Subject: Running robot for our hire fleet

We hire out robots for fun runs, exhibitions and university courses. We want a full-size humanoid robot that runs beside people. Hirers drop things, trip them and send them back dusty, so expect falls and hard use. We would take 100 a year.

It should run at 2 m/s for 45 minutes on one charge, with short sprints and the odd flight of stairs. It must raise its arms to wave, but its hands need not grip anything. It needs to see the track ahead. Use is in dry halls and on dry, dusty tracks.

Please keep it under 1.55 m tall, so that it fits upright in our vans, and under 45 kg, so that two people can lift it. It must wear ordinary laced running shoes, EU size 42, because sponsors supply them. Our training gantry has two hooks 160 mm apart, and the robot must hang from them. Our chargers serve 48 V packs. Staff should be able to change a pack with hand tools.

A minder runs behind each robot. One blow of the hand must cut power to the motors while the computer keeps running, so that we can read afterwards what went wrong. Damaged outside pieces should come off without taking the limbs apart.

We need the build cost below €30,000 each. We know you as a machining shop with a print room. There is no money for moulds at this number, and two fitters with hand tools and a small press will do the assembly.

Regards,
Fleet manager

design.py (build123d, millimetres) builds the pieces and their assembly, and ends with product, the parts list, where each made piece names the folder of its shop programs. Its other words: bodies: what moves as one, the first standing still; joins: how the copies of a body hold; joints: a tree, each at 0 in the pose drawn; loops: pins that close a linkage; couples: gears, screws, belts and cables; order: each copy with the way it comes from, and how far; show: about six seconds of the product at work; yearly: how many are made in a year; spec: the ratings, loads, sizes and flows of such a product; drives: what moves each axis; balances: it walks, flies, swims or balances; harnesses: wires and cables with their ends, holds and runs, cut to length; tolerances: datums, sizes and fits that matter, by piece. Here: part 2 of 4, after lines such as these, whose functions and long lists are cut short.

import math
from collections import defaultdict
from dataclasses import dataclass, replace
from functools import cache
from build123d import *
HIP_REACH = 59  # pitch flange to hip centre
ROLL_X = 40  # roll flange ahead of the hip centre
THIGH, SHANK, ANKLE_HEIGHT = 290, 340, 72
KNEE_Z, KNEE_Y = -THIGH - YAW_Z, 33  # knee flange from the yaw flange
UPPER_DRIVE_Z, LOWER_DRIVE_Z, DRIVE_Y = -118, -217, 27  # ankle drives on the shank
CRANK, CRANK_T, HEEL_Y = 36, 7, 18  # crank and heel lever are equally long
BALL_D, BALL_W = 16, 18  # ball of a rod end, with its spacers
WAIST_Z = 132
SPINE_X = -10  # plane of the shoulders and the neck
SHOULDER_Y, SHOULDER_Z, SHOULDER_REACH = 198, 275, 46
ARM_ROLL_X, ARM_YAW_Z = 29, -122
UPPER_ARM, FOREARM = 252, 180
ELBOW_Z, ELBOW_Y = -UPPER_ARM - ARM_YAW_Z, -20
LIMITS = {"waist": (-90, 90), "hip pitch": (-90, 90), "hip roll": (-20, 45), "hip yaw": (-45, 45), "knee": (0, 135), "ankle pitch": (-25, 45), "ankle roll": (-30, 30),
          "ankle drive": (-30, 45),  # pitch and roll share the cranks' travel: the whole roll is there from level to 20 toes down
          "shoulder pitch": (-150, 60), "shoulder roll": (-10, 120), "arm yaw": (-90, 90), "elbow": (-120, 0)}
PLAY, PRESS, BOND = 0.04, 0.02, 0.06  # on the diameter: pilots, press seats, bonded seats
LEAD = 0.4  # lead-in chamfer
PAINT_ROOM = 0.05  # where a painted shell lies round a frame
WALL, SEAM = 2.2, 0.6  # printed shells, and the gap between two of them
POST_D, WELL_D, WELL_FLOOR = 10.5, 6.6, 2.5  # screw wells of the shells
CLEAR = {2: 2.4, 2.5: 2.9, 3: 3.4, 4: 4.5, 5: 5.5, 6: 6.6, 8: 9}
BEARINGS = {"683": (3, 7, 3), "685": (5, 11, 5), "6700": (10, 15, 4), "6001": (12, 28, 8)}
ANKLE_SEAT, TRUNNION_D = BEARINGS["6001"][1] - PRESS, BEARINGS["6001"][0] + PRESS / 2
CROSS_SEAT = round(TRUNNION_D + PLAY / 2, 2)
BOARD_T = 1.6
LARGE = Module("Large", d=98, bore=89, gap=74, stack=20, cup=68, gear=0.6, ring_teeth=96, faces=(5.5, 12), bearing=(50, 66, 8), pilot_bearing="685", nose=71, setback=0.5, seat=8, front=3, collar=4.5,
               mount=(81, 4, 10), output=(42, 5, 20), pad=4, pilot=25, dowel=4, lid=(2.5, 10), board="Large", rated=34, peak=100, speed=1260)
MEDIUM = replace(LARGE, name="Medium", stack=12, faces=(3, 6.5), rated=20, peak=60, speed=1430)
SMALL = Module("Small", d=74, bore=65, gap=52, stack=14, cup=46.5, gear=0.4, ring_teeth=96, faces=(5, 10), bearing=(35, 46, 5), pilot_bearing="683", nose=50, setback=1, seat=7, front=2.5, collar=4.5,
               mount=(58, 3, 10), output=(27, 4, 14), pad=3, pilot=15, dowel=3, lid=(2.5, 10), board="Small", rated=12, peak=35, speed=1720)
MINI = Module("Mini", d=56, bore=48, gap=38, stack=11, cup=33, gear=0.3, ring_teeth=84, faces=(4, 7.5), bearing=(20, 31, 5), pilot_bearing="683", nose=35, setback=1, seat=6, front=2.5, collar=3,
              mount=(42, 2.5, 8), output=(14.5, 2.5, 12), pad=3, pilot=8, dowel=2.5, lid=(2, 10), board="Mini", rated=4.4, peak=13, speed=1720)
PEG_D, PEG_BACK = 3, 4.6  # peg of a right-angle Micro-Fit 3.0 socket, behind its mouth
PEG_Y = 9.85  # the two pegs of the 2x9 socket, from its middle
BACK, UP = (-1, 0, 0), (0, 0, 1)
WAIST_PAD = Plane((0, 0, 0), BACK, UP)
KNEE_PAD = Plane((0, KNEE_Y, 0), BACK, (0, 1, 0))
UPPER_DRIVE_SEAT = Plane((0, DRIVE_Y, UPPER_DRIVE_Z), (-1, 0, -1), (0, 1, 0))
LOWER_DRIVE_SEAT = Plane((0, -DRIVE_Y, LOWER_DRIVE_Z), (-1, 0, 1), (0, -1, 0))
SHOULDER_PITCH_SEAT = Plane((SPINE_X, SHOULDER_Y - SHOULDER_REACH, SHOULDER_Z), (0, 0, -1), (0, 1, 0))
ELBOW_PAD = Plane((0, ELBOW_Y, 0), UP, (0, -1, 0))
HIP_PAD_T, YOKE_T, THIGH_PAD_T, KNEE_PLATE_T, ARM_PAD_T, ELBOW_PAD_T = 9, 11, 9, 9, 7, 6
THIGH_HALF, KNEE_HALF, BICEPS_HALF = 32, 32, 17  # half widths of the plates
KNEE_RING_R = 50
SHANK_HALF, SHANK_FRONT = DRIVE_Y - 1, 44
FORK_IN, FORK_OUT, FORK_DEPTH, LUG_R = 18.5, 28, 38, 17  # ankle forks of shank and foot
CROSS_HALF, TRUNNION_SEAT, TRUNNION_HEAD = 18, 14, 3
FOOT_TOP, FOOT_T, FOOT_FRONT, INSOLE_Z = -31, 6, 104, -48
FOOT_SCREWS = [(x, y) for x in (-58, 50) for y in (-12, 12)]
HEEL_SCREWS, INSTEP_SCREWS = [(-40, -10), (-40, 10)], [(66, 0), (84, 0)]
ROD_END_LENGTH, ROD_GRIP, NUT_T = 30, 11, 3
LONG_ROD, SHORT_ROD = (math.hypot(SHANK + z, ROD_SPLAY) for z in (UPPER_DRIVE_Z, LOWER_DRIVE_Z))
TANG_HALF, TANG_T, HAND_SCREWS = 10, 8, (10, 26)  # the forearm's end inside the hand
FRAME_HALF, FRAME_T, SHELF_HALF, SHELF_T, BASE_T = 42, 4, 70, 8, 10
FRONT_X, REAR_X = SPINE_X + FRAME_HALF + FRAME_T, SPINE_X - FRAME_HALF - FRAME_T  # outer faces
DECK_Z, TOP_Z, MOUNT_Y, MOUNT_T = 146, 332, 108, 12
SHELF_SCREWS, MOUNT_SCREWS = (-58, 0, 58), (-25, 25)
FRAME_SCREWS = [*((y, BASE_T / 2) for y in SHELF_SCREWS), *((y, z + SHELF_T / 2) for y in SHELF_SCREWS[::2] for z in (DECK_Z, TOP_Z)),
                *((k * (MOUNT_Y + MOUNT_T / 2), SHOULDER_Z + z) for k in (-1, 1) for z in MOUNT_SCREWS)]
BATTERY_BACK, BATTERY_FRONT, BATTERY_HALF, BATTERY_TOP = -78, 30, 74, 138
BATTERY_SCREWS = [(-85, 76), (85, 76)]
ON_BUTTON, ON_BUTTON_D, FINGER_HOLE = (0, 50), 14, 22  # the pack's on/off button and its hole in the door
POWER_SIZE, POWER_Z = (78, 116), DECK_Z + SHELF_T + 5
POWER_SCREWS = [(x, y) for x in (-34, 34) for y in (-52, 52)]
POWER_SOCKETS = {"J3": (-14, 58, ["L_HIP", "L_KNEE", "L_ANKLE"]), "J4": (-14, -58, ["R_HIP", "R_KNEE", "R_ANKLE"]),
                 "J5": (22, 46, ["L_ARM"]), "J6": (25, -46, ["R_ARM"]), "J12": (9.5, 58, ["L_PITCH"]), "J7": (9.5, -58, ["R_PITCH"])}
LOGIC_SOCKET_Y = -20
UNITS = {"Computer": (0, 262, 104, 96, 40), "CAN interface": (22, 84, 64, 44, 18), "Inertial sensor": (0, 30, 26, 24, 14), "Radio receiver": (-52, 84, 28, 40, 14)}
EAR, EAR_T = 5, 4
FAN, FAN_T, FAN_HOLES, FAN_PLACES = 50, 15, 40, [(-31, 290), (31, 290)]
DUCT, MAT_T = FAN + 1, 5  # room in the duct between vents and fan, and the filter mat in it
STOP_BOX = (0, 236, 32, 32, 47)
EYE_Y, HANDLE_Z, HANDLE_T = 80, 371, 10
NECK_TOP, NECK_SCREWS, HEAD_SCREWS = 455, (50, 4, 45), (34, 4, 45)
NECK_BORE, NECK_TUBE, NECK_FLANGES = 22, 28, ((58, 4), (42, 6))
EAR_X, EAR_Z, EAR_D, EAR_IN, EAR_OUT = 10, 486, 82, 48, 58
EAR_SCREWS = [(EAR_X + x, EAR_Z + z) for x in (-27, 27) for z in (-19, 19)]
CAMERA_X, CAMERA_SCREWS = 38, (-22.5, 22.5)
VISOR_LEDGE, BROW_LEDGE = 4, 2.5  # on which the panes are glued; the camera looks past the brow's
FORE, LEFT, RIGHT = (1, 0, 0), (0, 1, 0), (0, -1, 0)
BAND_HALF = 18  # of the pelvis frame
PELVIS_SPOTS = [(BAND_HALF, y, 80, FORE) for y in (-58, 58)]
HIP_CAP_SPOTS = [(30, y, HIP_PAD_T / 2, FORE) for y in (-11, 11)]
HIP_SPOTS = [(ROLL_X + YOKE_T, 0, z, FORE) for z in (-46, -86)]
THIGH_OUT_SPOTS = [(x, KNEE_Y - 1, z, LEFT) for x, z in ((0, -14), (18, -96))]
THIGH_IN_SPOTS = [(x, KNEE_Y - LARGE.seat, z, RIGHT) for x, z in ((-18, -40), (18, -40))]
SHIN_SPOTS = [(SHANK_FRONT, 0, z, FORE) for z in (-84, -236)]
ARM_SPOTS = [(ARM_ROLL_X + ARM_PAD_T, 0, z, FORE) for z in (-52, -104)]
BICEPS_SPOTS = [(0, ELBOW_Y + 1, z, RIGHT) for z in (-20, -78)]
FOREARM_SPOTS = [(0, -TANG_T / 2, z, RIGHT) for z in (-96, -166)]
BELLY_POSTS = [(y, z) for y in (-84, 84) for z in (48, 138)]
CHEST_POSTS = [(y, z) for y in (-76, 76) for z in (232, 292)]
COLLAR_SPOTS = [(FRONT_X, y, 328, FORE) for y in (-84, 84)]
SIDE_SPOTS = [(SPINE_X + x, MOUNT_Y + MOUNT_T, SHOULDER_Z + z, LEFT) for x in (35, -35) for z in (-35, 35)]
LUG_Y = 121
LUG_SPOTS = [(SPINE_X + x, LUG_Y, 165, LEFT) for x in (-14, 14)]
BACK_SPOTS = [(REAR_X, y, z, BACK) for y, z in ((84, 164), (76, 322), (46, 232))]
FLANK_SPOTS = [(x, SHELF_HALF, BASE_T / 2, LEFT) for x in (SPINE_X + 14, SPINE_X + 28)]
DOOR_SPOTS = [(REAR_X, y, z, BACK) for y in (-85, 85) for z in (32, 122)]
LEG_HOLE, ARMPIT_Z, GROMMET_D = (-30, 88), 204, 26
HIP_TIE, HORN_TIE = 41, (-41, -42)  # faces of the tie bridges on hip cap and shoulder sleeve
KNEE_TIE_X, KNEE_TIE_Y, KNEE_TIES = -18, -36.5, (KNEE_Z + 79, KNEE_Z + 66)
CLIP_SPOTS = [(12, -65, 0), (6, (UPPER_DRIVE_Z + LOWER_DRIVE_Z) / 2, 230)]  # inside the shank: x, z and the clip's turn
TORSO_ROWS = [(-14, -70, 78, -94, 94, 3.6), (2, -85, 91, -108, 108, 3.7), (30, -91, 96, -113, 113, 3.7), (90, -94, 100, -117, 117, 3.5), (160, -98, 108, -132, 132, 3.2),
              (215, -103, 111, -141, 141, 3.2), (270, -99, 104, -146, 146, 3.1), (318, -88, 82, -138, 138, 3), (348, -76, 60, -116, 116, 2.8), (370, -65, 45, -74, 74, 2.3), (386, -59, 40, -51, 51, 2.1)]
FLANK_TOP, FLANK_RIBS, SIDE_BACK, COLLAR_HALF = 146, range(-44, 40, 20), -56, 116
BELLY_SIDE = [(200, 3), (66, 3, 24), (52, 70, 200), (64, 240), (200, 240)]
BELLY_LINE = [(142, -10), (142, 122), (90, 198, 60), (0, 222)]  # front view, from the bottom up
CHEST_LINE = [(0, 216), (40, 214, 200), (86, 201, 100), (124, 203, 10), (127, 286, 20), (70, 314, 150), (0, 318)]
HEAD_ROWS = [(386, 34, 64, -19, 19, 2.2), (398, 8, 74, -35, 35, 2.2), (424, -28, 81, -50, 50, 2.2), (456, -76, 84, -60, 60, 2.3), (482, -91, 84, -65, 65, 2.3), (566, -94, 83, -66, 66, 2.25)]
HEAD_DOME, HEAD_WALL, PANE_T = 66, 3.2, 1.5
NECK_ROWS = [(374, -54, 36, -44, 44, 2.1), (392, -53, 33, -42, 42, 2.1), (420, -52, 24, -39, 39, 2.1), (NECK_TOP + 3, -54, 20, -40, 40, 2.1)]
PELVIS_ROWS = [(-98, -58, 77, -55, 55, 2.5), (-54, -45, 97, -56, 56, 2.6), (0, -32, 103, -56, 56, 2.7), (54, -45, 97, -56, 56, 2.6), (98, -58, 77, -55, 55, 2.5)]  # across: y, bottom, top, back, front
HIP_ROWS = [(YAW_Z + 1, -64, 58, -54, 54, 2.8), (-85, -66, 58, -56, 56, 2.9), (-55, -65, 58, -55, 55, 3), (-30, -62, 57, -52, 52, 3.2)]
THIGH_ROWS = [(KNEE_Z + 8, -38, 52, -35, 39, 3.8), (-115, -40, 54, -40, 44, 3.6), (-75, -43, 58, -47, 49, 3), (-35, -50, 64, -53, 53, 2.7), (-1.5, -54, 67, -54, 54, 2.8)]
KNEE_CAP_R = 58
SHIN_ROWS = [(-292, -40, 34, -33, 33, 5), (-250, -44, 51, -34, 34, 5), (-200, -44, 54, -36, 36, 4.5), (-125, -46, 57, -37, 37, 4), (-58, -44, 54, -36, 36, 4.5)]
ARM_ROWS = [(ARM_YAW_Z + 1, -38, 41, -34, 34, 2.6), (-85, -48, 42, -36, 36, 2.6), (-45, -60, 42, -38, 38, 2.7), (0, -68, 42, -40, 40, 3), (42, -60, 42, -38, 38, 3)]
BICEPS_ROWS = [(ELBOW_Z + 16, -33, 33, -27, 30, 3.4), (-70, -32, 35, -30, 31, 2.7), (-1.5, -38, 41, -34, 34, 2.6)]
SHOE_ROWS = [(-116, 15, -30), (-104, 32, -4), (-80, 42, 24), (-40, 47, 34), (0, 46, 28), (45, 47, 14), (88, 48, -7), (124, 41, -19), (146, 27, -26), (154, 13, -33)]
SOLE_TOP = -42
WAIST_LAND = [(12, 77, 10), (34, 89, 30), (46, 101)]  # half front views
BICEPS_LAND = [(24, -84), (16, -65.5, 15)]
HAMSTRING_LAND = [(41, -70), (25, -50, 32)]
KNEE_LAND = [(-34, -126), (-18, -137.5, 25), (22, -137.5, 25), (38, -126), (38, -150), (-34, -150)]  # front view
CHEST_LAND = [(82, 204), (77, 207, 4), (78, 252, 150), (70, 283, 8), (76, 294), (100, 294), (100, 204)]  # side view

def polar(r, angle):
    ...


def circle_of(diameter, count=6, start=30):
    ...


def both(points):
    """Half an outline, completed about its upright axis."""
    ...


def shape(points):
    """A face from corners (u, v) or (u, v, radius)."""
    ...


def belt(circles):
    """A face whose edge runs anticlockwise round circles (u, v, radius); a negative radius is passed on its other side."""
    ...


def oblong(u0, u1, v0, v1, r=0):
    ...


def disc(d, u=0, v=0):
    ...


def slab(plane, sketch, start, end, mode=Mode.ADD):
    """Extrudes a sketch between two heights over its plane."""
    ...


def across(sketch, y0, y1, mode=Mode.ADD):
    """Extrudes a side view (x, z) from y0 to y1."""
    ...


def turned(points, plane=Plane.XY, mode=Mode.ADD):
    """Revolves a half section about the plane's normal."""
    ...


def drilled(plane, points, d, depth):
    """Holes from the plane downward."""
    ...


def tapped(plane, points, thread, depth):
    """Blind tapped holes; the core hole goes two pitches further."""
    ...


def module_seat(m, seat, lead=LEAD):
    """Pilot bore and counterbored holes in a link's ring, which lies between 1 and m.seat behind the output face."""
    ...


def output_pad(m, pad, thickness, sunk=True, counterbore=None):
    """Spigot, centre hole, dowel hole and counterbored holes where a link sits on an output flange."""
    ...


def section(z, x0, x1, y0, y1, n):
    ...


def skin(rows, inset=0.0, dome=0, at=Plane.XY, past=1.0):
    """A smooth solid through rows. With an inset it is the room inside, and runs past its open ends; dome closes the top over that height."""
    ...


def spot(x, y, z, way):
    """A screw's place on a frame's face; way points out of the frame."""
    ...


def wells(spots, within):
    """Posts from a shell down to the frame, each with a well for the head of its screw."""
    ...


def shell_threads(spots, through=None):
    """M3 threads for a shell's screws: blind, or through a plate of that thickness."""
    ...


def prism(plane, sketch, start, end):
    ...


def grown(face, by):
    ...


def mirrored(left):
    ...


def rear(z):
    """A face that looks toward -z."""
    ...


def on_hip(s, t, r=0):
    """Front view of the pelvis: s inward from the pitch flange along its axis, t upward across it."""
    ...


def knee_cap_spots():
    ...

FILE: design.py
def make_forearm_frame():
    inner, crank = ELBOW_Y - ELBOW_PAD_T, -46
    with BuildPart() as part:
        across(belt([(0, 0, 17), (-TANG_HALF, crank + 12, 0), (-TANG_HALF, crank, 0), (TANG_HALF, crank, 0), (TANG_HALF, crank + 12, 0)]), inner, ELBOW_Y)
        across(oblong(-TANG_HALF, TANG_HALF, crank, crank + 12), ELBOW_Y, TANG_T / 2)
        across(shape(both([(TANG_HALF, crank), (TANG_HALF, -FOREARM - HAND_SCREWS[1] - 8, 5)])), -TANG_T / 2, TANG_T / 2)
        across(oblong(-4.5, 4.5, -156, -106, 4), -TANG_T, TANG_T, Mode.SUBTRACT)
        output_pad(MINI, ELBOW_PAD, ELBOW_PAD_T)
        shell_threads(FOREARM_SPOTS + hand_spots(), TANG_T)
    return part.part


def hand_spots():
    return [(0, -TANG_T / 2, -FOREARM - z, RIGHT) for z in HAND_SCREWS]


def ankle_seat(centre, way):
    """A bearing seat in a lug, open outward, with a lip behind the outer ring."""
    r, floor = ANKLE_SEAT / 2, FORK_OUT - BEARINGS["6001"][2]
    turned([(0, FORK_IN), (r - 2, FORK_IN), (r - 2, floor), (r, floor), (r, FORK_OUT - LEAD), (r + LEAD, FORK_OUT), (0, FORK_OUT)], Plane(centre, z_dir=way), Mode.SUBTRACT)


@cache
def make_left_shank_frame():
    """A front spine with a plate outside for the upper drive and one inside for the lower; knee plate above, fork below."""
    front, spine, back, half = SHANK_FRONT, SHANK_FRONT - 5, -22, SHANK_HALF
    web, fork, arch = (UPPER_DRIVE_Z + LOWER_DRIVE_Z) / 2, FORK_DEPTH - SHANK, UPPER_DRIVE_Z + 43
    plate = DRIVE_Y - SMALL.seat
    lug = [(-LUG_R, -SHANK - LUG_R, LUG_R - 0.1), (LUG_R, -SHANK - LUG_R, LUG_R - 0.1)]
    with BuildPart() as part:
        across(shape([(front, -62, 1), (-10, -62, 6), (back, arch), (back, -262, 40), (-LUG_R, -284, 40), *lug, (LUG_R, fork + 14, 12), (front, -244, 30)]), -half, half)
        across(shape([(-60, -62), (-14, -62), (-14, -68, 1), (spine, -68, 8.5), (spine, web + 3, 8.5), (-60, web + 3)]), -half, plate, Mode.SUBTRACT)
        across(shape([(-60, web - 3), (spine, web - 3, 8.5), (spine, -242, 25), (LUG_R - 8, fork + 10, 8.5), (-60, fork + 10)]), -plate, half, Mode.SUBTRACT)
        for z, y0, y1 in ((UPPER_DRIVE_Z, plate, half), (LOWER_DRIVE_Z, -half, -plate)):
            blend = math.sqrt(47.2 ** 2 - (9 - back) ** 2)
            across(belt([(back, z + 40, 0), (back - 9, z + blend, -9), (0, z, 38), (back - 9, z - blend, -9), (back, z - 40, 0), (0, z, 0)]), y0, y1)
        split(bisect_by=Plane.YZ.offset(1.5 - SMALL.d / 2))  # flats for the vises
        across(shape([(LUG_R, fork + 10), (-LUG_R, fork + 10), *lug]), -FORK_OUT, FORK_OUT)
        horn = [(spine - 1, arch, 37), (spine - 1, UPPER_DRIVE_Z, 1), (front, UPPER_DRIVE_Z, 1)]
        across(shape([*horn, (front, -62, 1), (-10, -62, 6), (back, arch)]), half, KNEE_Y)
        across(shape([*horn, (front, -62), (KNEE_HALF, -36, 40), *both([(KNEE_HALF, KNEE_HALF, KNEE_HALF - 0.1)]), (-KNEE_HALF, arch, 8)]), KNEE_Y, KNEE_Y + KNEE_PLATE_T)
        slab(Plane.YZ, oblong(-FORK_IN, FORK_IN, -SHANK - 40, fork, 6.5), -40, 40, Mode.SUBTRACT)
        for z0, z1 in ((-152, -96), (-226, -182)):
            slab(Plane.YZ, oblong(-12, 12, z0, z1, 9), spine - 1, front, Mode.SUBTRACT)
        across(disc(20, -2, -270), -half, 0, Mode.SUBTRACT)
        across(Pos(0, -SHANK) * disc(26, *polar(CRANK, 180 - LIMITS["ankle pitch"][1])), -FORK_OUT, FORK_OUT, Mode.SUBTRACT)  # room for the rod ends, toes down
        for seat in (UPPER_DRIVE_SEAT, LOWER_DRIVE_SEAT):
            module_seat(SMALL, seat)
            ankle_seat((0, 0, -SHANK), seat.z_dir)
        output_pad(LARGE, KNEE_PAD, KNEE_PLATE_T)
        shell_threads(SHIN_SPOTS, front - spine + 1)
        tapped(Plane.XZ.offset(half), [s[:2] for s in CLIP_SPOTS], 3, 7.5)
    return part.part


def make_right_shank_frame():
    return mirrored(make_left_shank_frame())


def make_ankle_crank():
    with BuildPart() as part:
        slab(Plane.XY, belt([(0, 0, 20), (CRANK, 0, 8)]), 0, CRANK_T)
        output_pad(SMALL, Plane.XY, CRANK_T)
        drilled(Plane.XY.offset(CRANK_T), [(CRANK, 0)], 6, CRANK_T)
    return part.part


def push_rod(centres):
    """Along z from the upper ball's centre; M6 at both ends."""
    start, thread = ROD_END_LENGTH - ROD_GRIP, ROD_GRIP + NUT_T + 5
    with BuildPart() as part:
        turned([(0, start), (3, start, 0.7), (3, start + thread), (5, start + thread, 1), (5, centres - start - thread, 1), (3, centres - start - thread), (3, centres - start, 0.7), (0, centres - start)])
    return part.part


def make_long_rod():
    return push_rod(LONG_ROD)


def make_short_rod():
    return push_rod(SHORT_ROD)


def rod_end():
    with BuildPart() as part:
        across(belt([(0, 0, 10.5), (0, 14, 4)]), -2.5, 2.5)
        turned([(0, 13), (5, 13, 1.5), (5, ROD_END_LENGTH), (0, ROD_END_LENGTH)])
        Sphere(BALL_D / 2 + 0.04, rotation=(90, 0, 0), mode=Mode.SUBTRACT)
        drilled(Plane.XY.offset(ROD_END_LENGTH), [(0, 0)], 6, ROD_GRIP + 3)
    return part.part


def rod_end_ball():
    with BuildPart() as part:
        Sphere(BALL_D / 2)
        turned([(0, -BALL_W / 2), (5.5, -BALL_W / 2), (5.5, 1.2 - BALL_W / 2), (4, 2 - BALL_W / 2), (4, BALL_W / 2 - 2), (5.5, BALL_W / 2 - 1.2), (5.5, BALL_W / 2), (0, BALL_W / 2)])
        Cylinder(3.02, BALL_W, mode=Mode.SUBTRACT)
    return part.part


def make_ankle_cross():
    arm, r = 9, CROSS_SEAT / 2
    quarter = [(CROSS_HALF, -arm), (CROSS_HALF, arm), (arm, arm, 4.5)]
    with BuildPart() as part:
        slab(Plane.XY, shape([(*tuple(Vector(*p[:2]).rotate(Axis.Z, a))[:2], *p[2:]) for a in (0, 90, 180, 270) for p in quarter]), -arm, arm)
        for way in (FORE, LEFT, BACK, RIGHT):
            face = Plane((0, 0, 0), z_dir=way)
            turned([(0, TRUNNION_SEAT), (r, TRUNNION_SEAT), (r, CROSS_HALF - LEAD), (r + LEAD, CROSS_HALF), (0, CROSS_HALF)], face, Mode.SUBTRACT)
            drilled(face.offset(TRUNNION_SEAT), [(0, 0)], 6, 10)
            drilled(face.offset(TRUNNION_SEAT), [(0, 0)], 5, TRUNNION_SEAT)
    return part.part


def make_trunnion():
    r, top = TRUNNION_D / 2, FORK_OUT + TRUNNION_HEAD
    with BuildPart() as part:
        turned([(CLEAR[6] / 2, TRUNNION_SEAT), (r, TRUNNION_SEAT, LEAD), (r, FORK_OUT), (r + 2, FORK_OUT), (r + 2, top, LEAD), (CLEAR[6] / 2, top, 3.42)])
    return part.part


def make_foot():
    """A plate that reaches to the ball of the foot, and the fork for the roll axis"""
    low = FOOT_TOP - FOOT_T
    with BuildPart() as part:
        slab(Plane.XY, oblong(-68, FOOT_FRONT, -24, 24, 12), low, FOOT_TOP)
        for k in (-1, 1):
            slab(Plane.YZ, belt([(0, 0, LUG_R), (-LUG_R, FOOT_TOP, 0), (LUG_R, FOOT_TOP, 0)]), *sorted((k * FORK_IN, k * FORK_OUT)))
            ankle_seat((0, 0, 0), (k, 0, 0))
        drilled(Plane.XY.offset(FOOT_TOP), FOOT_SCREWS + INSTEP_SCREWS, 4, FOOT_T)
        drilled(Plane.XY.offset(FOOT_TOP), HEEL_SCREWS, CLEAR[5], FOOT_T)
    return part.part


def make_heel_lever():
    """Stands on the foot behind its rear lug; the rods are bolted to its two ears."""
    half = CRANK - FORK_OUT - 0.5
    with BuildPart() as part:
        across(belt([(-CRANK, 0, half), (-CRANK - half - 8, FOOT_TOP, 0), (half - CRANK, FOOT_TOP, 0)]), -HEEL_Y, HEEL_Y)
        slab(Plane.YZ, oblong(-9, 9, -14, 30), -60, 0, Mode.SUBTRACT)
        across(disc(6, -CRANK, 0), -HEEL_Y, HEEL_Y, Mode.SUBTRACT)
        tapped(rear(FOOT_TOP), HEEL_SCREWS, 5, 11.5)
    return part.part


# ---------------------------------------------------------------- torso frame
def edge_threads(z, ys):
    for way in (FORE, BACK):
        for y in ys:
            tapped(spot(SPINE_X + way[0] * FRAME_HALF, y, z, way), [(0, 0)], 4, 7.5)


def shelf(half):
    return oblong(SPINE_X - FRAME_HALF, SPINE_X + FRAME_HALF, -half, half, 3)


def make_torso_base():
    with BuildPart() as part:
        slab(Plane.XY, shelf(SHELF_HALF), 0, BASE_T)
        for k in (-1, 1):
            slab(Plane.XY, oblong(SPINE_X - 29, SPINE_X + 29, *sorted((k * 34, k * 57)), 7), 0, BASE_T, Mode.SUBTRACT)
            shell_threads([(x, k * y, z, (0, k, 0)) for x, y, z, _ in FLANK_SPOTS])
        output_pad(MEDIUM, WAIST_PAD, BASE_T)
        edge_threads(BASE_T / 2, SHELF_SCREWS)
    return part.part


def make_deck():
    bosses = [(SPINE_X + x, y) for x, y in POWER_SCREWS]
    with BuildPart() as part:
        slab(Plane.XY, shelf(SHELF_HALF), DECK_Z, DECK_Z + SHELF_T)
        slab(Plane.XY, oblong(SPINE_X - 28, SPINE_X + 28, -60, 60, 9), DECK_Z, POWER_Z, Mode.SUBTRACT)
        for at in bosses:
            slab(Plane.XY, disc(7, *at), DECK_Z, POWER_Z)
        tapped(Plane.XY.offset(POWER_Z), bosses, 3, 7.5)
        edge_threads(DECK_Z + SHELF_T / 2, SHELF_SCREWS[::2])
    return part.part


def make_top_plate():
    top = Plane((SPINE_X, 0, TOP_Z + SHELF_T))
    with BuildPart() as part:
        slab(Plane.XY, shelf(EYE_Y + 10), TOP_Z, TOP_Z + SHELF_T)
        for k in (-1, 1):
            slab(top, oblong(-28, 28, *sorted((k * 34, k * 66)), 9), -SHELF_T, 0, Mode.SUBTRACT)
        drilled(top, [(0, 0)], 22, SHELF_T)
        drilled(top, circle_of(*NECK_SCREWS), 4, SHELF_T)
        drilled(top, [(0, -EYE_Y), (0, EYE_Y)], CLEAR[8], SHELF_T)
        edge_threads(TOP_Z + SHELF_T / 2, SHELF_SCREWS[::2])
    return part.part


def ears(y, z, width, *_):
    return [(y + k * (width / 2 + EAR), z) for k in (-1, 1)]


def fan_screws():
    return [(y + u * FAN_HOLES / 2, z + u * FAN_HOLES / 2) for y, z in FAN_PLACES for u in (-1, 1)]


def torso_plate(windows, holes):
    """In the flat: x across the torso, y up it."""
    with BuildPart() as part:
        slab(Plane.XY, shape(both([(92, 0, 10), (92, 196, 30), (121, 232, 10), (121, 310, 10), (86, TOP_Z + SHELF_T + 2, 10)])), 0, FRAME_T)
        for window in windows:
            slab(Plane.XY, oblong(*window), 0, FRAME_T, Mode.SUBTRACT)
        for d, points in ((CLEAR[4], FRAME_SCREWS), *holes):
            drilled(Plane.XY.offset(FRAME_T), points, d, FRAME_T)
    return part.part


def make_front_plate():
    windows = [(-74, 74, 158, 206, 10), (-46, 46, 222, 320, 10), (-68, -27, 112, 140, 10), (-17, 68, 112, 140, 10), (-8, 50, 54, 102, 10), (28, 68, 18, 46, 10), (-68, -28, 18, 56, 10), (84, 104, 240, 300, 8), (-104, -84, 240, 300, 8)]
    threads = [*(at for unit in UNITS.values() for at in ears(*unit)), *(s[1:3] for s in COLLAR_SPOTS)]
    return torso_plate(windows, [(3, threads), (CLEAR[3], BELLY_POSTS + CHEST_POSTS)])


def make_rear_plate():
    windows = [(-BATTERY_HALF - 2, BATTERY_HALF + 2, BASE_T, BATTERY_TOP + 3, 3), (-72, 72, 160, 216, 10), (-10, 10, 226, 246, 5), (64, 102, 224, 304, 10), (-102, -64, 224, 304, 10),
               *((y - 21, y + 21, z - 21, z + 21, 20) for y, z in FAN_PLACES)]
    threads = [*fan_screws(), *ears(*STOP_BOX), *(s[1:3] for s in DOOR_SPOTS), *((k * s[1], s[2]) for s in BACK_SPOTS for k in (-1, 1))]
    return torso_plate(windows, [(3, threads), (4, BATTERY_SCREWS), (7, BELLY_POSTS)])


def make_shoulder_mount():
    """About the shoulder pitch module's own frame."""
    base = MOUNT_Y - SHOULDER_PITCH_SEAT.origin.Y
    with BuildPart() as part:
        slab(Plane.XY, oblong(-FRAME_HALF, FRAME_HALF, -FRAME_HALF, FRAME_HALF, 5), base, base + MOUNT_T)
        slab(Plane.XY, disc(SMALL.d + 7), base, -1)
        slab(Plane.XY, disc(SMALL.d + 1), base, -SMALL.seat, Mode.SUBTRACT)
        module_seat(SMALL, Plane.XY)
        corner = SIDE_SPOTS[0][0] - SPINE_X
        drilled(Plane.XY.offset(base + MOUNT_T), [(u, v) for u in (-corner, corner) for v in (-corner, corner)], 3, MOUNT_T)
        for way in (LEFT, RIGHT):
            for u in MOUNT_SCREWS:
                tapped(spot(u, way[1] * FRAME_HALF, base + MOUNT_T / 2, way), [(0, 0)], 4, 7.5)
    return part.part


def make_eye_pillar():
    height = HANDLE_Z - TOP_Z - SHELF_T
    with BuildPart() as part:
        turned([(4, 0), (9, 0, LEAD), (9, height, LEAD), (4, height)])
    return part.part


def make_handle():
    back, bar = -146, 18
    with BuildPart() as part:
        half = [(EYE_Y + 22, back, 30), (EYE_Y + 11, SPINE_X + 11, 10), (EYE_Y - 11, SPINE_X + 11, 10), (EYE_Y + 22 - bar, back + bar, 14)]
        slab(Plane.XY, shape([(x, y, r) for y, x, r in both(half)]), 0, HANDLE_T)
        fillet(part.edges().filter_by(Plane.XY), 3)
        drilled(Plane.XY.offset(HANDLE_T), [(SPINE_X, -EYE_Y), (SPINE_X, EYE_Y)], CLEAR[8], HANDLE_T)
    return part.part


def lifting_eye():
    with BuildPart() as part:
        turned([(0, -22), (4, -22, 1), (4, 0), (9, 0), (8, 5), (0, 5)])
        with Locations((0, 0, 16)):
            Torus(11.5, 3, rotation=(90, 0, 0))
    return part.part


def make_neck_post():
    height, bore, tube = NECK_TOP - TOP_Z - SHELF_T, NECK_BORE / 2, NECK_TUBE / 2
    (foot_d, foot_t), (head_d, head_t) = NECK_FLANGES
    with BuildPart() as part:
        turned([(bore, 0), (foot_d / 2, 0, LEAD), (foot_d / 2, foot_t), (tube, foot_t), (tube, height - head_t), (head_d / 2, height - head_t), (head_d / 2, height, LEAD), (bore, height)])
        drilled(Plane.XY.offset(foot_t), circle_of(*NECK_SCREWS), CLEAR[4], foot_t)
        drilled(Plane.XY.offset(height), circle_of(*HEAD_SCREWS), 3, head_t)
    return part.part


def boxed_unit(width, height, depth):
    """A cased unit of usual size on z = 0, with a mounting ear at each side; its sockets aren't drawn"""
    with BuildPart() as part:
        slab(Plane.XY, oblong(-width / 2, width / 2, -height / 2, height / 2, 3), 0, depth)
        slab(Plane.XY, oblong(-width / 2 - 2 * EAR + 1, width / 2 + 2 * EAR - 1, -EAR, EAR, 3), 0, EAR_T)
        drilled(Plane.XY.offset(EAR_T), ears(0, 0, width), CLEAR[3], EAR_T)
    return part.part


def computer():
    _, _, width, height, depth = UNITS["Computer"]
    with BuildPart() as part:
        add(boxed_unit(width, height, depth))
        with BuildSketch(Plane.XY.offset(depth)):
            with GridLocations(8, 0, 12, 1):
                Rectangle(5, height)
        extrude(amount=-10, mode=Mode.SUBTRACT)
    return part.part


def stop_button():
    depth = STOP_BOX[4]
    with BuildPart() as part:
        add(boxed_unit(*STOP_BOX[2:]))
        turned([(0, depth), (8, depth), (8, depth + 6), (15, depth + 6), (15, depth + 15, 4), (0, depth + 15)])
    return part.part


def fan():
    with BuildPart() as part:
        with BuildSketch():
            RectangleRounded(FAN, FAN, 4)
            Circle(FAN / 2 - 2, mode=Mode.SUBTRACT)
            Circle(11)
            with PolarLocations(17, 7):
                Rectangle(15, 2.5, rotation=20)
            with GridLocations(FAN_HOLES, FAN_HOLES, 2, 2):
                Circle(CLEAR[3] / 2, mode=Mode.SUBTRACT)
        extrude(amount=FAN_T)
    return part.part


def filter_mat():
    """Lies on the back of a fan, with holes for the heads of the fan's screws"""
    half, hole = (DUCT - PLAY) / 2, FAN_HOLES / 2
    with BuildPart() as part:
        slab(Plane.XY, oblong(-half, half, -half, half, 3), 0, MAT_T)
        drilled(Plane.XY.offset(MAT_T), [(u, v) for u in (-hole, hole) for v in (-hole, hole)], 7, MAT_T)
    return part.part


def battery():
    with BuildPart() as part:
        slab(Plane.YZ, oblong(-BATTERY_HALF, BATTERY_HALF, BASE_T, BATTERY_TOP, 6), BATTERY_BACK, BATTERY_FRONT)
        y, z = BATTERY_SCREWS[1]
        slab(Plane.YZ, oblong(-y - 6, y + 6, z - 12, z + 12, 4), REAR_X - 4, REAR_X)
        drilled(Plane.YZ.offset(REAR_X), BATTERY_SCREWS, CLEAR[4], 4)
        slab(Plane.YZ, oblong(-40, 40, z + 10, z + 34, 8), BATTERY_BACK, BATTERY_BACK + 10, Mode.SUBTRACT)  # grip
        slab(Plane.YZ, disc(ON_BUTTON_D, *ON_BUTTON), BATTERY_BACK - 3, BATTERY_BACK)
    return part.part


def make_power_board():
    pegs = [(x + u, y - math.copysign(PEG_BACK, y)) for x, y, buses in POWER_SOCKETS.values() if abs(y) == POWER_SIZE[1] / 2 for u in ((0,) if len(buses) == 1 else (-PEG_Y, PEG_Y))]
    pegs.append((POWER_SIZE[0] / 2 - PEG_BACK, LOGIC_SOCKET_Y))
    with BuildPart() as part:
        with BuildSketch():
            RectangleRounded(*POWER_SIZE, 3)
            with Locations(POWER_SCREWS):
                Circle(1.6, mode=Mode.SUBTRACT)
            with Locations(pegs):
                Circle(PEG_D / 2, mode=Mode.SUBTRACT)
        extrude(amount=BOARD_T)
    return part.part


# ---------------------------------------------------------------- torso shells
@cache
def torso_skin(inset=0.0):
    return skin(TORSO_ROWS, inset)


@cache
def torso_shell():
    """The wall that all panels are cut from, with its floor and the openings for waist, shoulders, neck, lifting eyes and cables."""
    floor, ledge = TORSO_ROWS[0][0] + WALL, HANDLE_Z - SEAM
    top, back, front, right, left, fullness = TORSO_ROWS[-1]
    notches = [oblong(SPINE_X - 40, SPINE_X + 13, *sorted((k * (EYE_Y - 13), k * 110)), 5) for k in (-1, 1)]  # for the handle's ends
    with BuildPart() as room:
        add(torso_skin(WALL))
        slab(Plane.XY, disc(400), floor, top - WALL, Mode.INTERSECT)
        for notch in notches:
            slab(Plane.XY, grown(notch, WALL), ledge - WALL, top, Mode.SUBTRACT)
    with BuildPart() as part:
        add(torso_skin())
        add(room.part, mode=Mode.SUBTRACT)
        slab(Plane.XY, Face(section(0, back + WALL, front - WALL, right + WALL, left - WALL, fullness)), top - 2 * WALL, top + 1, Mode.SUBTRACT)
        across(disc(SMALL.d + 9, SPINE_X, SHOULDER_Z), -200, 200, Mode.SUBTRACT)
        across(disc(GROMMET_D, SPINE_X, ARMPIT_Z), -200, 200, Mode.SUBTRACT)
        slab(Plane.XY, disc(132), floor - 5, floor + 1, Mode.SUBTRACT)
        for k, notch in zip((-1, 1), notches):
            slab(Plane.XY, disc(20, SPINE_X, k * EYE_Y), TOP_Z, 400, Mode.SUBTRACT)
            slab(Plane.XY, notch, ledge, 400, Mode.SUBTRACT)
            slab(Plane.XY, oblong(LEG_HOLE[0] - 19, LEG_HOLE[0] + 19, k * LEG_HOLE[1] - 11, k * LEG_HOLE[1] + 11, 10), floor - 5, 0, Mode.SUBTRACT)
    return part.part


def belly_room(by=0.0):
    return prism(Plane.YZ, grown(shape(both(BELLY_LINE)), by), 0, 190) & prism(Plane.XZ, grown(shape(BELLY_SIDE), by), -200, 200)


def chest_face(by=0.0):
    return grown(shape(both(CHEST_LINE)), by)


def collar_face(by=0.0):
    return oblong(-COLLAR_HALF - by, COLLAR_HALF + by, 270, 400)


def door_face(by=0.0):
    return oblong(-94 - by, 94 + by, 6 - by, FLANK_TOP + 30, 14)


def hatch_face(by=0.0):
    """The top of the battery door, which uncovers the battery's plug"""
    return oblong(-68 - by, 68 + by, FLANK_TOP - 30, 204 + by, 12)


def vents(y, z, count):
    with BuildSketch(Plane.YZ.offset(REAR_X), mode=Mode.PRIVATE) as slots:
        with Locations((y, z)), GridLocations(0, 9, 1, count):
            SlotOverall(46, 4.5)
    extrude(slots.sketch, -80, mode=Mode.SUBTRACT)


def blind_posts(points, within):
    """Posts behind a panel, for thread-forming screws from inside the frame."""
    for y, z in points:
        at = spot(FRONT_X, y, z, FORE)
        add(Solid.make_cylinder(4.5, 110, at) & within)
        add(Solid.make_cylinder(1.15, 11, at), mode=Mode.SUBTRACT)

def make_chest_plate():
    """It stands proud of the panels round it."""
    with BuildPart() as part:
        add(torso_skin(-2.0))
        slab(Plane.YZ, chest_face(), 0, 200, Mode.INTERSECT)
        add(torso_skin(WALL / 2), mode=Mode.SUBTRACT)
        blind_posts(CHEST_POSTS, torso_skin())
    return part.part


def make_belly_panel():
    with BuildPart() as part:
        add(torso_shell())
        add(belly_room(), mode=Mode.INTERSECT)
        slab(Plane.YZ, chest_face(SEAM), 0, 200, Mode.SUBTRACT)
        blind_posts(BELLY_POSTS, torso_skin(WALL / 2))
    return part.part


def make_collar_panel():
    with BuildPart() as part:
        add(torso_shell())
        slab(Plane.YZ, collar_face(), SPINE_X + SEAM / 2, 200, Mode.INTERSECT)
        slab(Plane.YZ, chest_face(SEAM), 0, 200, Mode.SUBTRACT)
        wells(COLLAR_SPOTS, torso_skin(WALL / 2))
    return part.part


@cache
def make_left_side_panel():
    with BuildPart() as part:
        add(torso_shell())
        slab(Plane.YZ, oblong(92, 200, FLANK_TOP + SEAM, 400), SIDE_BACK, 200, Mode.INTERSECT)
        add(belly_room(SEAM), mode=Mode.SUBTRACT)
        for face, start in ((chest_face(SEAM), 0), (collar_face(SEAM), -100)):
            slab(Plane.YZ, face, start, 200, Mode.SUBTRACT)
        across(shape(CHEST_LAND), COLLAR_HALF, 200, Mode.SUBTRACT)
        wells(SIDE_SPOTS + LUG_SPOTS, torso_skin(WALL / 2))
    return part.part


@cache
def make_left_back_panel():
    """With the fan's vents and duct, and the opening for the stop button"""
    with BuildPart() as part:
        add(torso_shell())
        slab(Plane.YZ, oblong(SEAM / 2, 200, FLANK_TOP + SEAM, 400), -200, SPINE_X - SEAM / 2, Mode.INTERSECT)
        slab(Plane.YZ, oblong(COLLAR_HALF, 200, 0, 400), SIDE_BACK - SEAM, 0, Mode.SUBTRACT)
        slab(Plane.YZ, hatch_face(SEAM), -200, 0, Mode.SUBTRACT)
        (y, z), r = FAN_PLACES[1], DUCT / 2
        duct = oblong(y - r - WALL, y + r + WALL, z - r - WALL, z + r + WALL, 3) - oblong(y - r, y + r, z - r, z + r, 3)
        add(prism(Plane.YZ, duct, -120, REAR_X - FAN_T + 3) & torso_skin(WALL / 2))
        for k in (-1, 1):  # ledges for the filter mat
            ledge = oblong(*sorted((y + k * (r - 2), y + k * (r + 1))), z - r - 1, z + r + 1)
            add(prism(Plane.YZ, ledge, -120, REAR_X - FAN_T - MAT_T) & torso_skin(WALL / 2))
        vents(*FAN_PLACES[1], 6)
        with BuildSketch(Plane.YZ.offset(REAR_X)):
            with Locations(STOP_BOX[:2]):
                RectangleRounded(STOP_BOX[2] + 2, STOP_BOX[3] + 2, 4)
        extrude(amount=-80, mode=Mode.SUBTRACT)
        wells(BACK_SPOTS, torso_skin(WALL / 2))
    return part.part


@cache
def make_left_flank():
    with BuildPart() as part:
        add(torso_shell())
        slab(Plane.YZ, oblong(SEAM / 2, 200, -30, FLANK_TOP), -200, 200, Mode.INTERSECT)
        add(belly_room(SEAM), mode=Mode.SUBTRACT)
        slab(Plane.YZ, door_face(SEAM), -200, 0, Mode.SUBTRACT)
        lug = shape([(LUG_Y - 7, FLANK_TOP - 8), (140, FLANK_TOP - 42), (140, FLANK_TOP - 4), (LUG_Y, FLANK_TOP - 4), (LUG_Y, 172), (LUG_Y - 7, 172)])
        add(prism(Plane.YZ, lug, SPINE_X - 21, SPINE_X + 21) & torso_skin(WALL / 2))
        for s in LUG_SPOTS:
            drilled(spot(*s), [(0, 0)], 2.3, 7)
        bead = prism(Plane((*LEG_HOLE, -11), FORE, Vector(UP).rotate(Axis.X, 14)), oblong(-22, 22, -14.5, 14.5, 13) - oblong(-18.5, 18.5, -10.5, 10.5, 9.5), -3.5, 3.5)
        add(bead.fillet(1.5, bead.edges().filter_by(lambda e: abs(e.length - 7) > 0.01)).split(Plane.XY.offset(TORSO_ROWS[0][0])))  # round the cables' hole
        for x in FLANK_RIBS:
            add((prism(Plane.XZ, oblong(x - 4, x + 4, 24, FLANK_TOP - 16, 3), -160, -60) & torso_skin(-2.0)) - torso_skin(WALL / 2))
        wells(FLANK_SPOTS, torso_skin(WALL / 2))
    return part.part


def make_battery_door():
    with BuildPart() as part:
        add(torso_shell())
        slab(Plane.YZ, (door_face() & oblong(-200, 200, 0, FLANK_TOP)) + hatch_face(), -200, 0, Mode.INTERSECT)
        for y, _ in FAN_PLACES:
            vents(y, 178, 4)
        slab(Plane.YZ, disc(FINGER_HOLE, *ON_BUTTON), -200, 0, Mode.SUBTRACT)
        wells(DOOR_SPOTS, torso_skin(WALL / 2))
    return part.part


# ---------------------------------------------------------------- neck and head
@cache
def head_skin(inset=0.0):
    return skin(HEAD_ROWS, inset, dome=HEAD_DOME)


def make_neck_cover():
    lid = Plane((SPINE_X, 0, NECK_ROWS[-1][0]))
    with BuildPart() as part:
        add(skin(NECK_ROWS))
        add(skin(NECK_ROWS, WALL).split(Plane.XY.offset(NECK_TOP), Keep.BOTTOM), mode=Mode.SUBTRACT)
        drilled(lid, [(0, 0)], 22, 4)
        drilled(lid, circle_of(*HEAD_SCREWS), CLEAR[3], 4)
    return part.part


def make_head_frame():
    """A floor on the neck, a wall for the camera and a cheek behind each ear"""
    floor, front = NECK_ROWS[-1][0], CAMERA_X
    top = Plane((SPINE_X, 0, floor + 4))
    with BuildPart() as part:
        slab(Plane.XY, oblong(SPINE_X - 22, front, -EAR_IN, EAR_IN), floor, floor + 4)
        slab(Plane.YZ, oblong(-EAR_IN, EAR_IN, floor, EAR_Z + 14), front - 4, front)
        for y in (-EAR_IN, EAR_IN - 7):
            across(oblong(EAR_X - 33, EAR_X + 33, floor + 1, EAR_Z + 25, 5), y, y + 7)
            across(disc(26, EAR_X - 6, EAR_Z), y, y + 7, Mode.SUBTRACT)
            for x, z in EAR_SCREWS:
                across(disc(2.3, x, z), y, y + 7, Mode.SUBTRACT)
        across(oblong(front, 60, EAR_Z - 13, EAR_Z + 13), -60, 60, Mode.SUBTRACT)
        drilled(top, [(0, 0)], 22, 4)
        drilled(top, circle_of(*HEAD_SCREWS), CLEAR[3], 4)
        drilled(Plane.YZ.offset(front), [(y, EAR_Z) for y in CAMERA_SCREWS], CLEAR[3], 4)
        drilled(Plane.YZ.offset(front), [(0, EAR_Z)], 18, 4)
    return part.part


def depth_camera():
    with BuildPart() as part:
        with BuildSketch():
            SlotOverall(84, 24)
        extrude(amount=24)
        drilled(Plane.XY.offset(24), [(x, 0) for x in (-24, -8, 8, 24)], 9, 1)
        drilled(rear(0), [(x, 0) for x in CAMERA_SCREWS], 3, 6)
    return part.part


def visor_face(by=0.0):
    return shape(both([(22 + by, 399 - by, 14), (39 + by, 430, 60), (43 + by, 461 + by, 6)]))


def brow_face(by=0.0):
    return oblong(-42 - by, 42 + by, EAR_Z - 17.5 - by, EAR_Z + 17.5 + by, 0 if by >= 0 else 5)


def face_side(by=0.0):
    """Side view of all that belongs to the face rather than the skull."""
    return shape([(-15 + by, 370), (120, 370), (120, 600), (EAR_X + by, 600), (EAR_X + by, 462 - by), (-15 + by, 462 - by)])


@cache
def head_shell():
    with BuildPart() as room:
        add(head_skin(HEAD_WALL))
        split(bisect_by=Plane.XY.offset(HEAD_ROWS[0][0] + HEAD_WALL))
        for k in (-1, 1):
            across(disc(EAR_D + 6, EAR_X, EAR_Z), *sorted((k * EAR_IN, k * 90)), Mode.SUBTRACT)
    with BuildPart() as part:
        add(head_skin())
        across(disc(EAR_D - 4, EAR_X, EAR_Z), -EAR_OUT, EAR_OUT)
        for k in (-1, 1):
            across(disc(EAR_D + 1, EAR_X, EAR_Z), *sorted((k * EAR_OUT, k * 90)), Mode.SUBTRACT)
        add(room.part, mode=Mode.SUBTRACT)
        add(skin(NECK_ROWS, -1.0), mode=Mode.SUBTRACT)
        for x, z in EAR_SCREWS:
            across(disc(CLEAR[3], x, z), -70, 70, Mode.SUBTRACT)
    return part.part


def make_face_shell():
    with BuildPart() as part:
        add(head_shell())
        across(face_side(0.15), -90, 90, Mode.INTERSECT)
        for pane, ledge in ((visor_face, VISOR_LEDGE), (brow_face, BROW_LEDGE)):
            add(prism(Plane.YZ, pane(0.3), 53, 120) - head_skin(PANE_T + 0.1), mode=Mode.SUBTRACT)
            slab(Plane.YZ, pane(-ledge), 55, 120, Mode.SUBTRACT)
    return part.part


def make_skull_shell():
    with BuildPart() as part:
        add(head_shell())
        across(face_side(-0.15), -90, 90, Mode.SUBTRACT)
    return part.part


def pane(face):
    with BuildPart() as part:
        add(head_skin())
        slab(Plane.YZ, face, 53.3, 120, Mode.INTERSECT)
        add(head_skin(PANE_T), mode=Mode.SUBTRACT)
    return part.part


def make_visor():
    return pane(visor_face())


def make_brow_window():
    return pane(brow_face())


@cache
def make_left_ear_trim():
    """The ear ring with its boss, and the strap that runs down the jaw to the chin."""
    axis, r = Plane((EAR_X, EAR_OUT, EAR_Z), z_dir=LEFT), EAR_D / 2
    with BuildPart() as strap:
        add(head_skin(-3.0))
        across(shape([(33, 470), (33, 425, 60), (48, 386.5), (90, 386.5), (90, 396), (60, 396, 10), (50, 428, 50), (52, 480)]), SEAM / 2, 90, Mode.INTERSECT)
        across(disc(EAR_D - 0.6, EAR_X, EAR_Z), 30, EAR_OUT + 1)
        add(head_skin(-0.4), mode=Mode.SUBTRACT)
        across(disc(EAR_D - 3.4, EAR_X, EAR_Z), 0, 90, Mode.SUBTRACT)
        split(bisect_by=axis.offset(4), keep=Keep.BOTTOM)
    with BuildPart() as part:
        turned([(0, 0), (r, 0), (r, 8, 3), (27, 8), (26, 5.5), (24, 5.5), (23, 10, 1), (14, 10.5), (13.5, 9), (12, 9), (11.5, 11), (0, 11)], axis)
        add(strap.part)
        for x, z in EAR_SCREWS:
            across(disc(CLEAR[3], x, z), EAR_OUT, 90, Mode.SUBTRACT)
            across(disc(WELL_D, x, z), EAR_OUT + WELL_FLOOR, 90, Mode.SUBTRACT)
    return part.part


# ---------------------------------------------------------------- pelvis and leg shells
def pelvis_cover(window):
    with BuildPart() as part:
        add(skin(PELVIS_ROWS, at=Plane.ZX))
        add(skin(PELVIS_ROWS, WALL, at=Plane.ZX), mode=Mode.SUBTRACT)
        wells(PELVIS_SPOTS, skin(PELVIS_ROWS, WALL / 2, at=Plane.ZX))
        slab(Plane.YZ, shape(both([on_hip(1.5, -90), on_hip(1.5, 110)])), SEAM / 2, 90, Mode.INTERSECT)
        slab(Plane.XY, disc(MEDIUM.d + 2), WAIST_Z + MEDIUM.z_back - 1, WAIST_Z, Mode.SUBTRACT)
        slab(Plane.XY, oblong(-30, BAND_HALF + 0.5, -67, 67, 2), 86, WAIST_Z, Mode.SUBTRACT)
        slab(Plane.YZ, window, 20, 90, Mode.SUBTRACT)
    return part.part


def make_pelvis_front_cover():
    """With a raised plate, and an air inlet under it."""
    with BuildPart() as part:
        add(pelvis_cover(shape(both([(11, -12, 5), (17, 11, 3)]))))
        slab(Plane.YZ, shape(both(WAIST_LAND)), 20, 90, Mode.SUBTRACT)
        add((prism(Plane.YZ, oblong(-18, 18, 16, 47, 4), 20, 90) & skin(PELVIS_ROWS, -1.5, at=Plane.ZX)) - skin(PELVIS_ROWS, WALL / 2, at=Plane.ZX))
    return part.part


def make_pelvis_rear_cover():
    """Its window frees the plugs of three modules"""
    return pelvis_cover(shape(both([(34, 8, 10), (44, 60, 20), (44, 120)])))


def make_hip_cap():
    """Closes the back of the roll module; in the hip link's frame."""
    axis = Plane((-ROLL_X - LARGE.z_back + 0.5, 0, HIP_REACH), z_dir=FORE)
    x, y, z, _ = HIP_CAP_SPOTS[1]
    with BuildPart() as part:
        section = shape([(46, 0), (49, 0), (49, 16, 10), (17, 18, 4), (15, 24, 3), (0, 24), (0, 21.5), (13, 21.5), (15, 15.5), (46, 13.5, 8)])
        revolve(axis * (Plane.XZ * section), Axis(axis.origin, FORE))
        slab(Plane.YZ, oblong(-y - 5, y + 5, z - 4, z + 13, 3), x, x + 4.5)
        slab(Plane.XY, oblong(x, HIP_TIE, -5.5, 5.5, 1.5) - oblong(HIP_TIE - 4.5, HIP_TIE - 2.5, -2.8, 2.8), z - 1, z + 9)  # tie bridge
        for s in HIP_CAP_SPOTS:
            drilled(spot(*s).offset(20), [(0, 0)], CLEAR[3], 20)
            drilled(spot(*s).offset(20), [(0, 0)], WELL_D - 0.6, 20 - WELL_FLOOR)
    return part.part


def make_hip_sleeve():
    """Round the yaw module; its cheek rises up the yoke's arm."""
    with BuildPart() as part:
        add(skin(HIP_ROWS))
        add(skin(HIP_ROWS, WALL), mode=Mode.SUBTRACT)
        across(shape([(-90, -72), (12, -71, 40), (ROLL_X + 0.5, -52, 14), (ROLL_X + 6, 0), (-90, 0)]), -90, 90, Mode.SUBTRACT)
        slab(Plane.YZ, oblong(-19, 19, -92, 0, 8), -90, -30, Mode.SUBTRACT)  # for the plug
        wells(HIP_SPOTS, skin(HIP_ROWS, WALL / 2))
    return part.part


@cache
def thigh_shell():
    with BuildPart() as part:
        add(skin(THIGH_ROWS))
        add(skin(THIGH_ROWS, WALL), mode=Mode.SUBTRACT)
        across(disc(2 * (KNEE_CAP_R + SEAM), 0, KNEE_Z), -90, 90, Mode.SUBTRACT)
        across(shape([(10, KNEE_Z + 52), (-90, KNEE_Z + 164), (-90, KNEE_Z)]), -90, 90, Mode.SUBTRACT)  # room for the folded shank
        slab(Plane.YZ, shape(KNEE_LAND), 20, 90, Mode.SUBTRACT)
        slab(Plane.YZ, shape(both(HAMSTRING_LAND)), -90, -20, Mode.SUBTRACT)
        slab(Plane.YZ, oblong(-14, 14, -98, -88, 4), 20, 90, Mode.SUBTRACT)
    return part.part


@cache
def make_left_outer_thigh_cover():
    """With a vent under the seam and two scoops."""
    scoops = [shape([(-24, -52 - drop, 2), (40, -39 - drop, 2), (38, -58 - drop, 2), (-24, -58 - drop, 2)]) for drop in (0, 26)]
    with BuildPart() as part:
        add(thigh_shell())
        split(bisect_by=Plane((0, SEAM / 2, 0), z_dir=LEFT))
        middle, floor, back = (skin(THIGH_ROWS, inset) for inset in (WALL / 2, 4.5, 4.5 + WALL))
        for scoop in scoops:
            add((prism(Plane.XZ, grown(scoop, WALL), -90, -15) & middle) - back)
            add(prism(Plane.XZ, scoop, -90, -15) - floor, mode=Mode.SUBTRACT)
        across(oblong(-22, 44, -32, -21, 3), 10, 90, Mode.SUBTRACT)
        wells(THIGH_OUT_SPOTS, middle)
    return part.part


@cache
def make_left_inner_thigh_cover():
    with BuildPart() as part:
        add(thigh_shell())
        split(bisect_by=Plane((0, -SEAM / 2, 0), z_dir=RIGHT))
        low, high = KNEE_TIES[1] - 9, KNEE_TIES[0] + 16
        across(oblong(KNEE_TIE_X - 7, KNEE_TIE_X + 12, low, high, 4), KNEE_TIE_Y - 3, KNEE_TIE_Y)  # tab for two cable ties
        add(prism(Plane.XZ, oblong(KNEE_TIE_X - 3, KNEE_TIE_X + 10, high - 7, high - 1), 1 - KNEE_TIE_Y, 70) & skin(THIGH_ROWS, WALL / 2))
        for z in (z + k for z in KNEE_TIES for k in (-3.5, 3.5)):
            across(oblong(KNEE_TIE_X - 2, KNEE_TIE_X + 2, z - 1, z + 1), -60, 0, Mode.SUBTRACT)
        wells(THIGH_IN_SPOTS, skin(THIGH_ROWS, WALL / 2))
    return part.part


@cache
def make_left_knee_cap():
    inner, outer, start, sweep = KNEE_Y + LARGE.z_back - 3, KNEE_Y + 5, 41, 135
    seat = KNEE_RING_R + PAINT_ROOM
    with BuildPart() as part:
        section = shape([(seat, inner), (KNEE_CAP_R - 3, inner, 3), (KNEE_CAP_R + 0.5, 2, 200), (KNEE_CAP_R - 3, outer - 5.5, 1), (seat, outer - 5.5)])
        revolve(Pos(0, 0, KNEE_Z) * Rot(0, -start, 0) * section, Axis((0, 0, KNEE_Z), LEFT), sweep)
        for s in knee_cap_spots():
            drilled(spot(*s).offset(20), [(0, 0)], CLEAR[3], 21)
            drilled(spot(*s).offset(20), [(0, 0)], WELL_D - 0.6, 20 - WELL_FLOOR)
    return part.part


@cache
def make_left_shin_guard():
    with BuildPart() as part:
        add(skin(SHIN_ROWS))
        add(skin(SHIN_ROWS, WALL), mode=Mode.SUBTRACT)
        across(shape([(30, -40), (24, -168, 200), (27, -240, 60), (10, -300), (90, -300), (90, -40)]), -90, 90, Mode.INTERSECT)
        across(oblong(0, SHANK_FRONT + SEAM, UPPER_DRIVE_Z - SEAM, 0), 0, 90, Mode.SUBTRACT)  # beside the knee plate
        wells(SHIN_SPOTS, skin(SHIN_ROWS, WALL / 2))
    return part.part


@cache
def shoe_skin(inset=0):
    """The sneaker's upper, or with an inset the room inside it."""
    heel, toe = SHOE_ROWS[0][0], SHOE_ROWS[-1][0]
    along = lambda x: x + inset * (heel + toe - 2 * x) / (toe - heel)
    return skin([(along(x), inset - w, w - inset, 2 * INSOLE_Z - 4 - top + inset, top - inset, 3.4 if -90 < x < 20 else 2.6) for x, w, top in SHOE_ROWS], at=Plane.YZ)


def make_foot_form():
    """Fills the sneaker's sole and toe"""
    top = FOOT_TOP - FOOT_T
    with BuildPart() as part:
        add(shoe_skin(4.3))
        across(shape([(-82, INSOLE_Z), (134, INSOLE_Z), (134, 0), (FOOT_FRONT + 1, 0), (FOOT_FRONT + 1, top), (-82, top)]), -90, 90, Mode.INTERSECT)
        for x0, x1 in ((-26, 40), (60, 92)):
            slab(Plane.XY, oblong(x0, x1, -16, 16, 8), INSOLE_Z + 3, top, Mode.SUBTRACT)
        drilled(rear(INSOLE_Z), FOOT_SCREWS, CLEAR[4], 12)
        drilled(rear(INSOLE_Z), FOOT_SCREWS, 8, 5)
        drilled(rear(INSOLE_Z), HEEL_SCREWS, 10, 12)
    return part.part


def make_instep():
    """The sneaker is laced down on it"""
    with BuildPart() as part:
        add(shoe_skin(4.3))
        slab(Plane.XY, oblong(58, FOOT_FRONT - 2, -32, 32, 6), FOOT_TOP, 40, Mode.INTERSECT)
        drilled(Plane.XY.offset(20), INSTEP_SCREWS, CLEAR[4], 20 - FOOT_TOP)
        drilled(Plane.XY.offset(20), INSTEP_SCREWS, 8, 20 - FOOT_TOP - FOOT_T)
    return part.part


def sneaker():
    def sole_line(z, flare):
        side = [(x + flare * (x / 90 if x < 0 else x / 150), w + flare, z) for x, w, _ in SHOE_ROWS]
        heel, toe = (side[0][0] - 4, 0, z), (side[-1][0] + 3, 0, z)
        return Wire([Edge.make_spline([Vector(p) for p in (heel, *side, toe, *((x, -y, z) for x, y, z in reversed(side)))], periodic=True)])
    ground = -ANKLE_HEIGHT
    with BuildPart() as part:
        add(shoe_skin().split(Plane.XY.offset(SOLE_TOP - 1)))
        trim = shoe_skin(-2)
        for x in range(58, 104, 11):  # laces
            add(prism(Plane.XY, oblong(x, x + 5, -19, 19, 2), -30, 40) & trim)
        add(prism(Plane.XZ, shape([(-113, -36), (-88, -36), (-62, 40), (-113, 40)]), -60, 60) & trim)  # heel counter
        add(Solid.make_loft([sole_line(ground, 4), sole_line(ground + 12, 6), sole_line(SOLE_TOP, 2.5)]))
        across(shape([(-150, ground + 22), (-92, ground, 60), (105, ground, 150), (190, ground + 14), (190, ground - 9), (-150, ground - 9)]), -90, 90, Mode.SUBTRACT)
        add(shoe_skin(4).split(Plane.XY.offset(INSOLE_Z)), mode=Mode.SUBTRACT)
        slab(Plane.XY, oblong(-84, 48, -42.5, 42.5, 34), -8, 60, Mode.SUBTRACT)  # collar
        tongue = [(4, 10, 58, -30, 30, 2.4), (24, 16, 63, -30, 30, 2.4), (42, 30, 80, -29, 29, 2.4)]
        add((skin(tongue) - skin(tongue, 6)) & prism(Plane.YZ, oblong(-25, 25, -20, 36, 14), 36, 90))
    return part.part


# ---------------------------------------------------------------- arm shells and hands
def make_shoulder_sleeve():
    """Round the arm yaw module; a horn rises behind the roll module, as the yoke's arm does before it."""
    back, (x, z) = ARM_ROLL_X + SMALL.z_back - 16, HORN_TIE
    with BuildPart() as part:
        add(skin(ARM_ROWS))
        add(skin(ARM_ROWS, WALL), mode=Mode.SUBTRACT)
        across(shape([(back - 6, 60), (back, -58, 22), (ARM_ROLL_X + 2, -52, 20), (ARM_ROLL_X + 2, -24), (60, -24), (60, 60)]), -90, 90, Mode.SUBTRACT)
        slab(Plane.YZ, belt([(0, 0, 39), (-60, -130, 0), (60, -130, 0)]), -90, 90, Mode.INTERSECT)
        slab(Plane.YZ, oblong(-16, 16, -92, -68, 6), -90, 0, Mode.SUBTRACT)  # for the plugs
        add(prism(Plane.XY, oblong(-70, x, -5, 5, 1.5) - oblong(x - 5, x - 2.5, -2.5, 2.5), z - 3, z + 3) & skin(ARM_ROWS, WALL / 2))  # tie bridge
        wells(ARM_SPOTS, skin(ARM_ROWS, WALL / 2))
    return part.part


@cache
def make_left_upper_arm_sleeve():
    with BuildPart() as part:
        add(skin(BICEPS_ROWS))
        add(skin(BICEPS_ROWS, WALL), mode=Mode.SUBTRACT)
        across(shape([(-50, ELBOW_Z + 46), (0, ELBOW_Z + 28, 20), (20, ELBOW_Z + 40, 20), (50, ELBOW_Z + 92), (50, ELBOW_Z), (-50, ELBOW_Z)]), -90, 90, Mode.SUBTRACT)
        slab(Plane.YZ, shape(both(BICEPS_LAND)), 0, 90, Mode.SUBTRACT)
        slab(Plane.YZ, oblong(-4, 4, -40, -20, 3), 0, 90, Mode.SUBTRACT)
        wells(BICEPS_SPOTS, skin(BICEPS_ROWS, WALL / 2))
    return part.part
